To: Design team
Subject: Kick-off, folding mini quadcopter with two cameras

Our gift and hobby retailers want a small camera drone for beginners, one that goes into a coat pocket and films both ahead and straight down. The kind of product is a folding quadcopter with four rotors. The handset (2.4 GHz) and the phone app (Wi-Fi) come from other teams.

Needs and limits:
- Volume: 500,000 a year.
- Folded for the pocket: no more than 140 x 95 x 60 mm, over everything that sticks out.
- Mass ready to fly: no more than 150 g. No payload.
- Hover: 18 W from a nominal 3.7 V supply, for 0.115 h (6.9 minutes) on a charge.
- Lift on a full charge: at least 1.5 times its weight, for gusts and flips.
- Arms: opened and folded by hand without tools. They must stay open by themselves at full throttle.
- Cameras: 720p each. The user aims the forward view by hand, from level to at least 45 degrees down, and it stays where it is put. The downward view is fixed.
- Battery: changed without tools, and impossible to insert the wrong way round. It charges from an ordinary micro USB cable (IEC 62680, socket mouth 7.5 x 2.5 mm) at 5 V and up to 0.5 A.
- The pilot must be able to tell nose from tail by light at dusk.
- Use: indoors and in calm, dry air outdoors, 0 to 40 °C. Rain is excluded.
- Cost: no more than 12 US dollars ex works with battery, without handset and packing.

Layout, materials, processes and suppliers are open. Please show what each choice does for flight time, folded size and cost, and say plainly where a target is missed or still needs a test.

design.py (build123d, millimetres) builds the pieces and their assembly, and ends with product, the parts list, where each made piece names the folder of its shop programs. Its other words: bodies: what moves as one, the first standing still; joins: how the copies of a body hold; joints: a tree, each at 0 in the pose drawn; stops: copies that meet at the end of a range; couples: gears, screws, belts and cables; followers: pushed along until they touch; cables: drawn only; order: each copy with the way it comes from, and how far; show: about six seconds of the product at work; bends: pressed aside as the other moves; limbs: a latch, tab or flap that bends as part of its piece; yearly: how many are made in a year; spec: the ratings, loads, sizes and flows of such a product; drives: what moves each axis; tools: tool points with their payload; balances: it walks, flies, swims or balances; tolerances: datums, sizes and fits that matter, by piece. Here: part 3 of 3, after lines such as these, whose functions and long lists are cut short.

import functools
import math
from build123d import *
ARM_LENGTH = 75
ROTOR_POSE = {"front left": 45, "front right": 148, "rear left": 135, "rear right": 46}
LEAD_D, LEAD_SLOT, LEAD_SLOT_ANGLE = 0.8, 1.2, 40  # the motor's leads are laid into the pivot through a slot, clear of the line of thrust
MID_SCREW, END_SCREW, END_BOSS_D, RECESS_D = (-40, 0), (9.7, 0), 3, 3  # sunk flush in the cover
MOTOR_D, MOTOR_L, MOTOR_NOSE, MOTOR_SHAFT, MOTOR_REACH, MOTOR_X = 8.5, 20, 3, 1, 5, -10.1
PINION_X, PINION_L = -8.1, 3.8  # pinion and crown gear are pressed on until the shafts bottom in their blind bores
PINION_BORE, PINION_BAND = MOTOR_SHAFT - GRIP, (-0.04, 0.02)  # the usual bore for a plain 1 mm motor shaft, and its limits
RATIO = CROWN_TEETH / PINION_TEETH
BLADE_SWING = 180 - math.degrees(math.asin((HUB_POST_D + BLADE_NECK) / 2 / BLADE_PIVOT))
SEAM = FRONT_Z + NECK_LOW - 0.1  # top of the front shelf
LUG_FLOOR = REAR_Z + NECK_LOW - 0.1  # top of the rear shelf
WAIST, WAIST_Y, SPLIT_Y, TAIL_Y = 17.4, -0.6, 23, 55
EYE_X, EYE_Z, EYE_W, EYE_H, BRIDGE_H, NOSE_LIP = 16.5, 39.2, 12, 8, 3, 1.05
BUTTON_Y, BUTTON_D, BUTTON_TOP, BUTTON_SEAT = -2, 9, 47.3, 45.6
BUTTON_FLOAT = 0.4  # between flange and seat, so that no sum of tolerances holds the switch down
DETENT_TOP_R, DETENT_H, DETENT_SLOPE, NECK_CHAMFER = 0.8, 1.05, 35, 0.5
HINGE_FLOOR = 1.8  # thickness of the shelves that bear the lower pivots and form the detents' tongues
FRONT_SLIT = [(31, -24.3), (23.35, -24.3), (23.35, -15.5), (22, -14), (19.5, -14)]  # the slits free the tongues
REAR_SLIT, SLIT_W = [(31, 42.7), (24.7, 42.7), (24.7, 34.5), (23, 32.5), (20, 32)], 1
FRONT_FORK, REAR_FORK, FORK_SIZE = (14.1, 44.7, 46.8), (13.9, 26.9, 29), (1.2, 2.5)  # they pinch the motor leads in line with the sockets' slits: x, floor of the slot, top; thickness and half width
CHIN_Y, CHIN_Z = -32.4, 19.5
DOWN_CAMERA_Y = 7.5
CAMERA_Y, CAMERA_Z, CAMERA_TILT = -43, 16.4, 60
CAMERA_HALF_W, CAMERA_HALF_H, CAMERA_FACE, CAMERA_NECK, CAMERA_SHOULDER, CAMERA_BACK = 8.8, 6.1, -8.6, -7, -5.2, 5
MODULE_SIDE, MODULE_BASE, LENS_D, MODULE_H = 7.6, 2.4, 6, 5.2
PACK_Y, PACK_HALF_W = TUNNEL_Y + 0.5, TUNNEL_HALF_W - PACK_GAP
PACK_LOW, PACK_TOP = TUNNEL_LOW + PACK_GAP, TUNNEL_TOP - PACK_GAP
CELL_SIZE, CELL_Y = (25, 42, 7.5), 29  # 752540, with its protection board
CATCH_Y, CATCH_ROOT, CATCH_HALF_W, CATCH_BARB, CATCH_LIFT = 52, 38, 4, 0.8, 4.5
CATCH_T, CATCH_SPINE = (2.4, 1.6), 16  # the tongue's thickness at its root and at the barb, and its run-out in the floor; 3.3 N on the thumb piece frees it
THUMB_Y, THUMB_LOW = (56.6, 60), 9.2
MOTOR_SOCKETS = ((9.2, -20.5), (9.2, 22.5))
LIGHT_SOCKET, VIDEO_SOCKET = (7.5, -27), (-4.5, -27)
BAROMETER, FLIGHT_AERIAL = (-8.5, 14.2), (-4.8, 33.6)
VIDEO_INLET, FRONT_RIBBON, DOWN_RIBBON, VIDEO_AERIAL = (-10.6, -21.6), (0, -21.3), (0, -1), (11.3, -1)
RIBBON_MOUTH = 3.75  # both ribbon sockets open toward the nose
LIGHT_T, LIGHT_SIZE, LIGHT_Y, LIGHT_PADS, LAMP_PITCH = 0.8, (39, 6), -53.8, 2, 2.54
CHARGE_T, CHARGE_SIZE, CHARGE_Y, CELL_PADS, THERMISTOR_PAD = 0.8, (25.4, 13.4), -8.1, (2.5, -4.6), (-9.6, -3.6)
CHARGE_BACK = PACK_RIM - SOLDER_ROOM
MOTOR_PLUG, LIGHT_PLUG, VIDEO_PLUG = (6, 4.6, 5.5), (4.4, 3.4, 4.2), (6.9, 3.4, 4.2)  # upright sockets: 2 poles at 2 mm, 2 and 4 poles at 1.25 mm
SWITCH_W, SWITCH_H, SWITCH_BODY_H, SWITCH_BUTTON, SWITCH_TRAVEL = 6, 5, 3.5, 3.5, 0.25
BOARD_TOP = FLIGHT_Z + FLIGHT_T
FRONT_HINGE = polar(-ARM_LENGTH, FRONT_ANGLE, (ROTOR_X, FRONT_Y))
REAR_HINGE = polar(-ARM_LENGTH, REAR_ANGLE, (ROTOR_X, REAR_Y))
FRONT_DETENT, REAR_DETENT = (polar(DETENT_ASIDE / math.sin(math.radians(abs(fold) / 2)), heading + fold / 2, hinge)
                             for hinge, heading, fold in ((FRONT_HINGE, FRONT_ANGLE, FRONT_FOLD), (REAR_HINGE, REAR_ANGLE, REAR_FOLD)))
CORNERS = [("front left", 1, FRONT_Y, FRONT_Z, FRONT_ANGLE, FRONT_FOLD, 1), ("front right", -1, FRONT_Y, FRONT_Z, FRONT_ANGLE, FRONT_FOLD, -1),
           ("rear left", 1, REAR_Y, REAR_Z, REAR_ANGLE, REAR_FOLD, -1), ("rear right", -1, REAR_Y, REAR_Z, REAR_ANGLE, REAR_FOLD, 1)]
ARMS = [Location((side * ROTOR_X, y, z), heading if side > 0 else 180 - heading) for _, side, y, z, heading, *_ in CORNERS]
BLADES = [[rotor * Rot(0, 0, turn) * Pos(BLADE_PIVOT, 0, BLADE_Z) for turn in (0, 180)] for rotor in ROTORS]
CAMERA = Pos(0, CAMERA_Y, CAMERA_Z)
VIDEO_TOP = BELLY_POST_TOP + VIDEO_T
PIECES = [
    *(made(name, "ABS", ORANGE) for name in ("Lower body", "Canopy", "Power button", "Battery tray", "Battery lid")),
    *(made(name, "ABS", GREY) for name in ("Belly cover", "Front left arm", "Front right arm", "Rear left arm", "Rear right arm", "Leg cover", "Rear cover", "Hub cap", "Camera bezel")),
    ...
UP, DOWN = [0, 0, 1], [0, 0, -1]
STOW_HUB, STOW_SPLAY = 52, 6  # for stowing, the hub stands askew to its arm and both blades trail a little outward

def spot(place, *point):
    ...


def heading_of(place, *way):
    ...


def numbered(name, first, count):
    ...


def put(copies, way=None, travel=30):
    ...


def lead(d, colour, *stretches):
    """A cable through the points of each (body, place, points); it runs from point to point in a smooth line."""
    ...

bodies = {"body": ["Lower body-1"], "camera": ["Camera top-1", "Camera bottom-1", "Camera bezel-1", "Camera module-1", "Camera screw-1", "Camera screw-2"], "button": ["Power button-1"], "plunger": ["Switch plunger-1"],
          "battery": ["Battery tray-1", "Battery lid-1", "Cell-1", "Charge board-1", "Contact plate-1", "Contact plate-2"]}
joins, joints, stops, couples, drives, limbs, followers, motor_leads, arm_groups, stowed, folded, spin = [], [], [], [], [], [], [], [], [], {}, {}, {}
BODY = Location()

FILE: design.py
for k, (name, side, y, z, heading, fold, sense) in enumerate(CORNERS):
    front, place, n = y < 0, ARMS[k], k + 1
    shell, cover = f"{name.capitalize()} arm-1", f"Leg cover-{n}" if front else f"Rear cover-{n - 2}"
    blades = numbered("Clockwise blade", 1 + 2 * (not front), 2) if sense < 0 else numbered("Anticlockwise blade", 1 + 2 * (not front), 2)
    bushes, screws, outward, swing = numbered("Bush", 2 * k + 1, 2), numbered("Ear screw", 2 * k + 1, 2) + numbered("Cover screw", 2 * k + 1, 2), heading_of(place, 1, 0, 0), side * fold
    bodies[f"{name} arm"] = [shell, cover, f"Motor-{n}", f"Motor pad-{n}", *bushes, *screws]
    bodies[f"{name} armature"] = [f"Motor shaft-{n}", f"Pinion-{n}"]
    bodies[f"{name} hub"] = [f"Rotor shaft-{n}", f"Crown gear-{n}", f"Rotor hub-{n}", f"Hub cap-{n}", f"Hub screw-{n}"]
    joins += [*([b, shell, "press"] for b in bushes), [f"Motor pad-{n}", cover, "glue"], [f"Pinion-{n}", f"Motor shaft-{n}", "press"],
              [f"Crown gear-{n}", f"Rotor shaft-{n}", "press"], [f"Rotor hub-{n}", f"Rotor shaft-{n}", "overmould"]]

    # The rotor and its blades are turned to lie along the arm before it folds
    hand = math.copysign(1, swing)
    hub_turn = ((heading if side > 0 else 180 - heading) + 180 + hand * (STOW_HUB + STOW_SPLAY) - ROTOR_POSE[name]) % 360
    stowed[name] = {f"{name} rotor": hub_turn, f"{name} blade 1": -hand * STOW_HUB, f"{name} blade 2": hand * (180 - STOW_HUB)}
    folded[name], spin[name] = {f"{name} fold": swing}, sense
    joints += [{"name": f"{name} fold", "type": "hinge", "on": "body", "moves": f"{name} arm", "at": spot(place, -ARM_LENGTH, 0, 0), "axis": UP, "range": sorted((0, swing)), "holds_by": ["Lower body-1", cover]},
               {"name": f"{name} motor", "type": "hinge", "on": f"{name} arm", "moves": f"{name} armature", "at": spot(place, MOTOR_X, 0, 0), "axis": outward},
               {"name": f"{name} rotor", "type": "hinge", "on": f"{name} arm", "moves": f"{name} hub", "at": spot(place, 0, 0, 0), "axis": UP}]
    stops += [{"joint": f"{name} fold", "at": end, "between": [shell, "Lower body-1"]} for end in (0, swing)]
    couples.append({"follows": f"{name} motor", "drive": f"{name} rotor", "ratio": -RATIO, "between": [f"Pinion-{n}", f"Crown gear-{n}"]})
    # Rated at 2 A; the peak is what a full cell gives, 2.6 A and 0.51 N of thrust
    drives.append({"joint": f"{name} rotor", "by": [f"Motor-{n}", f"Motor shaft-{n}"], "rated": 0.0048, "peak": 0.0064, "speed": 7500 * 6})
    for i, copy in enumerate(blades):
        joint = f"{name} blade {i + 1}"
        bodies[f"{name} vane {i + 1}"] = [copy]
        joints.append({"name": joint, "type": "hinge", "on": f"{name} hub", "moves": f"{name} vane {i + 1}", "at": spot(BLADES[k][i], 0, 0, 0), "axis": UP, "range": [-BLADE_SWING, BLADE_SWING], "holds_by": "load"})
        stops += [{"joint": joint, "at": end, "between": [copy, f"Rotor hub-{n}"]} for end in (-BLADE_SWING, BLADE_SWING)]

    (outer, free), (inner, _), *_, (_, root) = FRONT_SLIT if front else REAR_SLIT
    floor, (x0, x1), (y0, y1) = SEAM if front else LUG_FLOOR, sorted((side * inner, side * outer)), sorted((free, root))
    reach = abs((FRONT_DETENT if front else REAR_DETENT)[1] - root)
    limbs.append({"name": f"{name} detent", "of": "Lower body-1", "box": [[x0, y0, floor - HINGE_FLOOR - 0.2], [x1, y1, floor + DETENT_H + 0.2]],
                  "at": [side * (inner + 2.5), root, floor - HINGE_FLOOR / 2], "axis": [1 if front else -1, 0, 0], "range": [0, round(math.degrees(DETENT_H / reach), 1)]})
    followers.append({"joint": f"{name} detent", "between": [f"{name} detent", cover], "toward": -1})

    # Two leads run down the arm, rise through the hollow pivot, pass the lower body's fork and loop to their plug
    # Red and white are plus; the gear turns a clockwise motor (red and blue) into an anticlockwise rotor
    (hx, hy), (px, py), plug_top = FRONT_HINGE if front else REAR_HINGE, MOTOR_SOCKETS[not front], BOARD_TOP + MOTOR_PLUG[2] + 1.2
    fork_x, fork_floor, _ = FRONT_FORK if front else REAR_FORK
    for lane, colour in zip((1, -1), ("red", "blue") if sense > 0 else ("white", "black")):
        e, back, end = 0.5 * lane, -ARM_LENGTH, MOTOR_X - MOTOR_L
        in_arm = [(end + 0.4, 1.6 * lane, 0), (end - 3, 1.8 * lane, 0), (MID_SCREW[0], 3 * lane, 0.6), (-50, 1.2 * lane, 1), (back + 7, e, 0.6), (back + 3.4, e, 0.6), (back + 1, e, 1.6), (back, e, 4), (back, e, 6)]
        in_fork = (fork_x + FORK_SIZE[0] / 2, hy + lane * LEAD_D / 2, fork_floor + 0.6)
        if front:
            in_body = [(hx - 1.1, hy + e, 44.3), (hx - 3.2, hy + e, 45.2), in_fork, (px + 3 + e, hy + 0.8 + e, 44.3), (px + 0.3 + 2 * e, py - 0.3, 40.4), (px + 2 * e, py, plug_top)]
        else:
            in_body = [(hx - 0.2, hy + e, 22.8), (hx - 1.4, hy + e, 25.5), (hx - 4.2, hy + e, 26.7), in_fork, (px + 2.6 + e, hy - 0.6 + e, 29.4), (px + 2 * e, hy - 5, 35.5),
                       (px + 2 * e, py + 9, 40.6), (px + 2 * e, py + 4.4, 42.2), (px + 2 * e, py + 1.1, 40.7), (px + 2 * e, py + 0.1, 38.6), (px + 2 * e, py, plug_top)]
        motor_leads.append(lead(LEAD_D, colour, (f"{name} arm", place, [(a, side * b, c) for a, b, c in in_arm]), ("body", BODY, [(side * a, b, c) for a, b, c in in_body])))

    arm_groups += [{"group": f"{name} motor unit", "steps": [put([f"Motor-{n}", f"Motor shaft-{n}"]), put(f"Pinion-{n}", outward, 10)]},
                   {"group": f"{name} spindle", "steps": [put(f"Rotor shaft-{n}"), put(f"Rotor hub-{n}", UP, 10)]},
                   {"group": f"{name} cover unit", "steps": [put(cover), put(f"Motor pad-{n}", UP, 10)]},
                   {"group": f"{name} arm unit", "steps": [put(shell), put(bushes[0], UP), put(bushes[1], DOWN), put(f"@{name} motor unit", DOWN), put(f"@{name} spindle", UP), put(f"Crown gear-{n}", DOWN),
                                                           put(f"@{name} cover unit", DOWN), put(screws, DOWN), put(blades, UP), put(f"Hub cap-{n}", UP), put(f"Hub screw-{n}", UP)]}]

REAR_STOWED = {**stowed["rear left"], **stowed["rear right"]}
FRONT_STOWED = {**stowed["front left"], **stowed["front right"]}
REAR_FOLDED, FRONT_FOLDED = {**folded["rear left"], **folded["rear right"]}, {**folded["front left"], **folded["front right"]}
for name, *_ in CORNERS:
    rear = name.replace("front", "rear")
    next(j for j in joints if j["name"] == f"{name} fold")["after"] = {**stowed[name], **({} if name == rear else {**stowed[rear], **folded[rear]})}

joints += [{"name": "camera tilt", "type": "hinge", "on": "body", "moves": "camera", "at": [0, CAMERA_Y, CAMERA_Z], "axis": [1, 0, 0], "range": [0, CAMERA_TILT], "holds_by": ["Tilt ring-1", "Camera top-1"]},
           {"name": "power button", "type": "slide", "on": "body", "moves": "button", "at": [0, BUTTON_Y, BUTTON_TOP], "axis": DOWN, "range": [-BUTTON_FLOAT, SWITCH_TRAVEL], "holds_by": "hand"},
           {"name": "power switch", "type": "slide", "on": "body", "moves": "plunger", "at": [0, BUTTON_Y, BOARD_TOP + SWITCH_H], "axis": DOWN, "range": [0, SWITCH_TRAVEL]},
           {"name": "battery slide", "type": "slide", "on": "body", "moves": "battery", "at": [0, TAIL_Y, (PACK_LOW + PACK_TOP) / 2], "axis": [0, 1, 0], "range": [0, TAIL_Y - PACK_Y + 1], "comes_out": True,
            "after": {"battery catch": CATCH_LIFT}, "holds_by": ["Battery tray-1", "Lower body-1"]}]
stops += [{"joint": "camera tilt", "at": 0, "between": ["Camera top-1", "Belly cover-1"]}, {"joint": "camera tilt", "at": CAMERA_TILT, "between": ["Camera bottom-1", "Belly cover-1"]},
          {"joint": "power button", "at": -BUTTON_FLOAT, "between": ["Power button-1", "Canopy-1"]}, {"joint": "power switch", "at": SWITCH_TRAVEL, "between": ["Switch plunger-1", "Power switch-1"]},
          {"joint": "battery slide", "at": 0, "between": ["Battery tray-1", "Lower body-1"]}]
followers.append({"joint": "power switch", "between": ["Switch plunger-1", "Power button-1"], "toward": -1})
limbs.append({"name": "battery catch", "of": "Battery tray-1", "box": [[-CATCH_HALF_W - 0.5, CATCH_ROOT, THUMB_LOW - 0.2], [CATCH_HALF_W + 0.5, THUMB_Y[1] + 0.3, PACK_LOW + CATCH_T[0] + 0.2]],
              "at": [0, CATCH_ROOT, PACK_LOW + CATCH_T[0] / 2], "axis": [1, 0, 0], "range": [0, CATCH_LIFT]})

SOCKETS = [*numbered("Motor socket", 1, 4), "Light socket-1", "Video socket-1"]
PLUGS = [copy.replace("socket", "plug") for copy in SOCKETS]
CONTACTS, PLATES, LAMPS = numbered("Battery contact", 1, 2), numbered("Contact plate", 1, 2), numbered("Lamp", 1, 2)
joins += [*([copy, "Flight board-1", "solder"] for copy in [*SOCKETS, *CONTACTS, "Power switch-1"]), *([a, b, "press"] for a, b in zip(PLUGS, SOCKETS)), *([copy, "Light board-1", "solder"] for copy in LAMPS),
          ["Barometer ring-1", "Flight board-1", "glue"], ["Barometer foam-1", "Barometer ring-1", "glue"], ["Status window-1", "Canopy-1", "glue"], ["Camera bezel-1", "Camera top-1", "glue"],
          ["Video socket-2", "Video board-1", "solder"], ["Video plug-2", "Video socket-2", "press"], *([copy, "Charge board-1", "solder"] for copy in PLATES),
          ["Camera module-1", "Camera bottom-1", "glue"], ["Camera module-2", "Belly cover-1", "glue"], ["Battery lid-1", "Battery tray-1", "snap"], ["Cell-1", "Battery lid-1", "glue"]]

SIGNAL_TOP = BOARD_TOP + LIGHT_PLUG[2] + 1.2
CELL_LEADS_Y = CHARGE_Y - CELL_PADS[1]
VIDEO_LOOP = [(-27.7, 38.2), (-30.5, 39.6), (-40, 39.6), (-46, 38.2), (-48, 35), (-45.5, 31.8), (-38, 30.8), (-32.5, 28.2)]  # y and z; spare lead in the nose lets the belly come off for service

product = {
    "name": "Folding dual-camera mini quadcopter",
    "yearly": 500000,
    "pieces": {name: entry for piece in PIECES for name, entry in piece.items()},
    "bodies": bodies,
    "joins": joins,
    "joints": joints,
    "stops": stops,
    "couples": couples,
    "limbs": limbs,
    "followers": followers,
    "bends": [list(copies) for copies in zip(CONTACTS, PLATES)],
    "drives": drives,
    "tools": [{"on": "Camera module-1", "at": [0, CAMERA_Y + CAMERA_FACE, CAMERA_Z], "payload_kg": 0}],
    "balances": True,
    "tolerances": {"Pinion": {"features": [{"at": [0, 0, PINION_L / 2], "d": PINION_BORE, "size": list(PINION_BAND)}]}},
    # Rails
    #   VBAT 3.7 V, 5.2 A in hover, 11 A peak: cell and its protection circuit > charge board's contact plates > two battery contacts > flight board
    #   +3V0 0.25 A: regulator on the flight board, for controller, inertial sensor, barometer and radio
    #   +3V3 0.6 A: regulator behind a step-up converter on the video board, steady from 2.5 V of VBAT up, for the Wi-Fi processor; +2V8 and +1V2 regulators feed the cameras from it
    #   VBUS 5 V, 0.5 A: micro USB socket > charger on the charge board > cell; a third lead brings the cell's thermistor to the charger
    # Loads and inputs
    #   Four motors, 1.6 A each in hover, 2.6 A peak: low-side MOSFETs Q1 to Q4 (5 A) with flyback diodes and shunts; two leads each, through the arm's hollow pivot to plugs J2 to J5
    #   Two nose lamps, 15 mA each: MOSFET Q5; two leads from plug J6 to the light board
    #   Video board, 0.4 A: MOSFET Q6, driven by Q7; four leads (supply, return, two serial lines) from plug J7 to the video board's plug
    #   Inertial sensor and barometer on I2C, radio on SPI, power button on an input that wakes the controller; a quarter-wave wire aerial for radio and for Wi-Fi
    #   No brakes or encoders; the controller stops the motors on the handset's command, a crash, a blocked rotor (3.5 A for 0.1 s), a low cell or lost signal, and pulling the battery cuts everything
    "cables": [
        *motor_leads,
        *(lead(0.6, colour, ("body", BODY, [(LIGHT_SOCKET[0] + e, LIGHT_SOCKET[1], SIGNAL_TOP), (LIGHT_SOCKET[0] + e, LIGHT_SOCKET[1] - 0.3, 38.5), (LIGHT_SOCKET[0] + e, -31, 41.5), (5 + 2 * e, -40, 41), (pad, -49, EYE_Z), (pad, LIGHT_Y + LIGHT_T, EYE_Z)]))
          for e, pad, colour in ((-0.62, -LIGHT_PADS, "red"), (0.62, LIGHT_PADS, "black"))),
        *(lead(0.6, colour, ("body", BODY, [(VIDEO_SOCKET[0] + 1.25 * e, VIDEO_SOCKET[1], SIGNAL_TOP), *((VIDEO_SOCKET[0] + 1.25 * e, y, z) for y, z in VIDEO_LOOP), (-7 + e, -27 + 0.5 * e, 24.5),
                                            (-9.6 + 0.5 * e, -23.2 + e, 20), (VIDEO_INLET[0], VIDEO_INLET[1] + 1.25 * e, 15.5), (VIDEO_INLET[0], VIDEO_INLET[1] + 1.25 * e, VIDEO_TOP + VIDEO_PLUG[2] + 1.2)]))
          for e, colour in ((-1.5, "red"), (-0.5, "black"), (0.5, "yellow"), (1.5, "white"))),
        lead(0.3, "#c98a2b", ("camera", CAMERA, [(0, CAMERA_FACE + 0.6 + MODULE_H, -0.6), (0, 1, -0.6), (0, CAMERA_BACK + 0.3, -0.6)]),
             ("body", BODY, [(0, CHIN_Y - 1, 16.6), (0, -28.5, 17), (0, -25.5, 16.4), (0, -24.8, 14), (0, -26.6, 11.6), (0, -27, 9.4), (0, FRONT_RIBBON[1] - RIBBON_MOUTH, VIDEO_TOP + 0.7), (*FRONT_RIBBON, VIDEO_TOP + 0.3)])),
        lead(0.3, "#c98a2b", ("body", BODY, [(0, DOWN_CAMERA_Y - MODULE_SIDE / 2, 8.8), (0, 1.6, 9.7), (0, -5, 10.2), (0, -7.4, 10), (0, -8.2, 9), (0, -7.2, 8), (0, DOWN_RIBBON[1] - RIBBON_MOUTH, VIDEO_TOP + 0.7), (*DOWN_RIBBON, VIDEO_TOP + 0.3)])),
        lead(0.6, "black", ("body", BODY, [(*VIDEO_AERIAL, VIDEO_TOP), (12, -2.5, 8.9), (13.2, -6, 9.2), (13.2, -18, 9.2), (12.5, -23, 11), (12, -26, 16)])),
        lead(0.6, "black", ("body", BODY, [(*FLIGHT_AERIAL, BOARD_TOP), (-4.8, 34.2, 33.5), (-4.8, 37.5, 36), (-4, 44, 36), (0, 48.5, 36), (8, 49, 36)])),
        *(lead(d, colour, ("battery", BODY, [(x, CELL_Y - CELL_SIZE[1] / 2, 17), (x, y + 8, 15.8), (x, y + 4.2, 15.6), (x, y + 1.3, 17), (x, y + 0.1, 19.4), (x, y, CHARGE_BACK - CHARGE_T)]))
          for d, colour, x, y in ((1.2, "red", CELL_PADS[0], CELL_LEADS_Y), (1.2, "black", -CELL_PADS[0], CELL_LEADS_Y), (0.6, "yellow", THERMISTOR_PAD[0], CHARGE_Y - THERMISTOR_PAD[1]))),
    ],
    # Each motor comes with its plug on: its leads are laid into the slot of the arm's pivot, and later pressed into the lower body's fork. Mesh and tilt rings get a dab of grease
    # Ribbons and the video lead are plugged to the video board on the bench; the lead's upper plug goes up through the chin as the belly is fitted, and into the flight board from above
    # The cell is soldered to the charge board on the bench; both are laid in the upturned lid, and the tray is snapped over them
    "order": [
        *arm_groups,
        {"group": "flight unit", "steps": [put("Flight board-1"), put(["Power switch-1", "Switch plunger-1"], UP), put(SOCKETS, UP), put(CONTACTS, DOWN), put("Barometer ring-1", UP), put("Barometer foam-1", UP)]},
        {"group": "video unit", "steps": [put("Video board-1"), put("Video socket-2", UP), put("Video plug-2", UP), put("Camera module-2", [0, 1, 0])]},
        {"group": "lights", "steps": [put("Light board-1"), put(LAMPS, [0, -1, 0]), put("Nose band-1", [0, -1, 0])]},
        {"group": "top", "steps": [put("Canopy-1"), put("Power button-1", DOWN, 40), put("Status window-1", DOWN, 40)]},
        {"group": "belly", "steps": [put("Belly cover-1"), put("@video unit", UP), put("Tilt ring-1", [-1, 0, 0], 6), put("Tilt ring-2", [1, 0, 0], 6), put("Camera bottom-1", DOWN), put("Camera module-1", UP),
                                     put("Camera top-1", UP), put(numbered("Camera screw", 1, 2), DOWN), put("Camera bezel-1", [0, -1, 0])]},
        {"group": "wired cell", "steps": [put("Charge board-1"), put(PLATES, UP), put("Cell-1", [0, 1, 0])]},
        {"group": "cartridge", "steps": [put("Battery lid-1"), put("@wired cell", DOWN), put("Battery tray-1", DOWN)]},
        put("Lower body-1"),
        put("@belly", DOWN, 40),
        put(numbered("Belly screw", 1, 4), DOWN),
        put("@flight unit", UP),
        put(numbered("Board screw", 1, 4), UP),
        *(put(f"@{name} arm unit", UP, 60) for name, *_ in CORNERS),
        put("@lights", UP),
        put(PLUGS, UP),
        put("@top", UP, 50),
        put(numbered("Body screw", 1, 4), DOWN, 40),
        put("@cartridge", [0, 1, 0], 80),
    ],
    "show": [
        {"move": {"power button": SWITCH_TRAVEL}, "seconds": 0.2},
        {"move": {"power button": 0}, "light": True, "seconds": 0.2},
        {"move": {**{f"{name} rotor": 1080 * sense for name, sense in spin.items()}, "camera tilt": CAMERA_TILT}, "seconds": 1.8, "steady": True},
        {"move": {**{f"{name} rotor": 1800 * sense + stowed[name][f"{name} rotor"] for name, sense in spin.items()}, "camera tilt": 0}, "seconds": 1.2, "steady": True},
        {"move": {joint: angle for joint, angle in {**FRONT_STOWED, **REAR_STOWED}.items() if "blade" in joint}, "seconds": 0.7},
        {"move": REAR_FOLDED, "seconds": 1.1},
        {"move": FRONT_FOLDED, "seconds": 1.1},
    ],
    "spec": {"grams": 110, "size": [None, None, 52], "volts": 3.7, "watts": 18, "run_hours": 0.115},
}
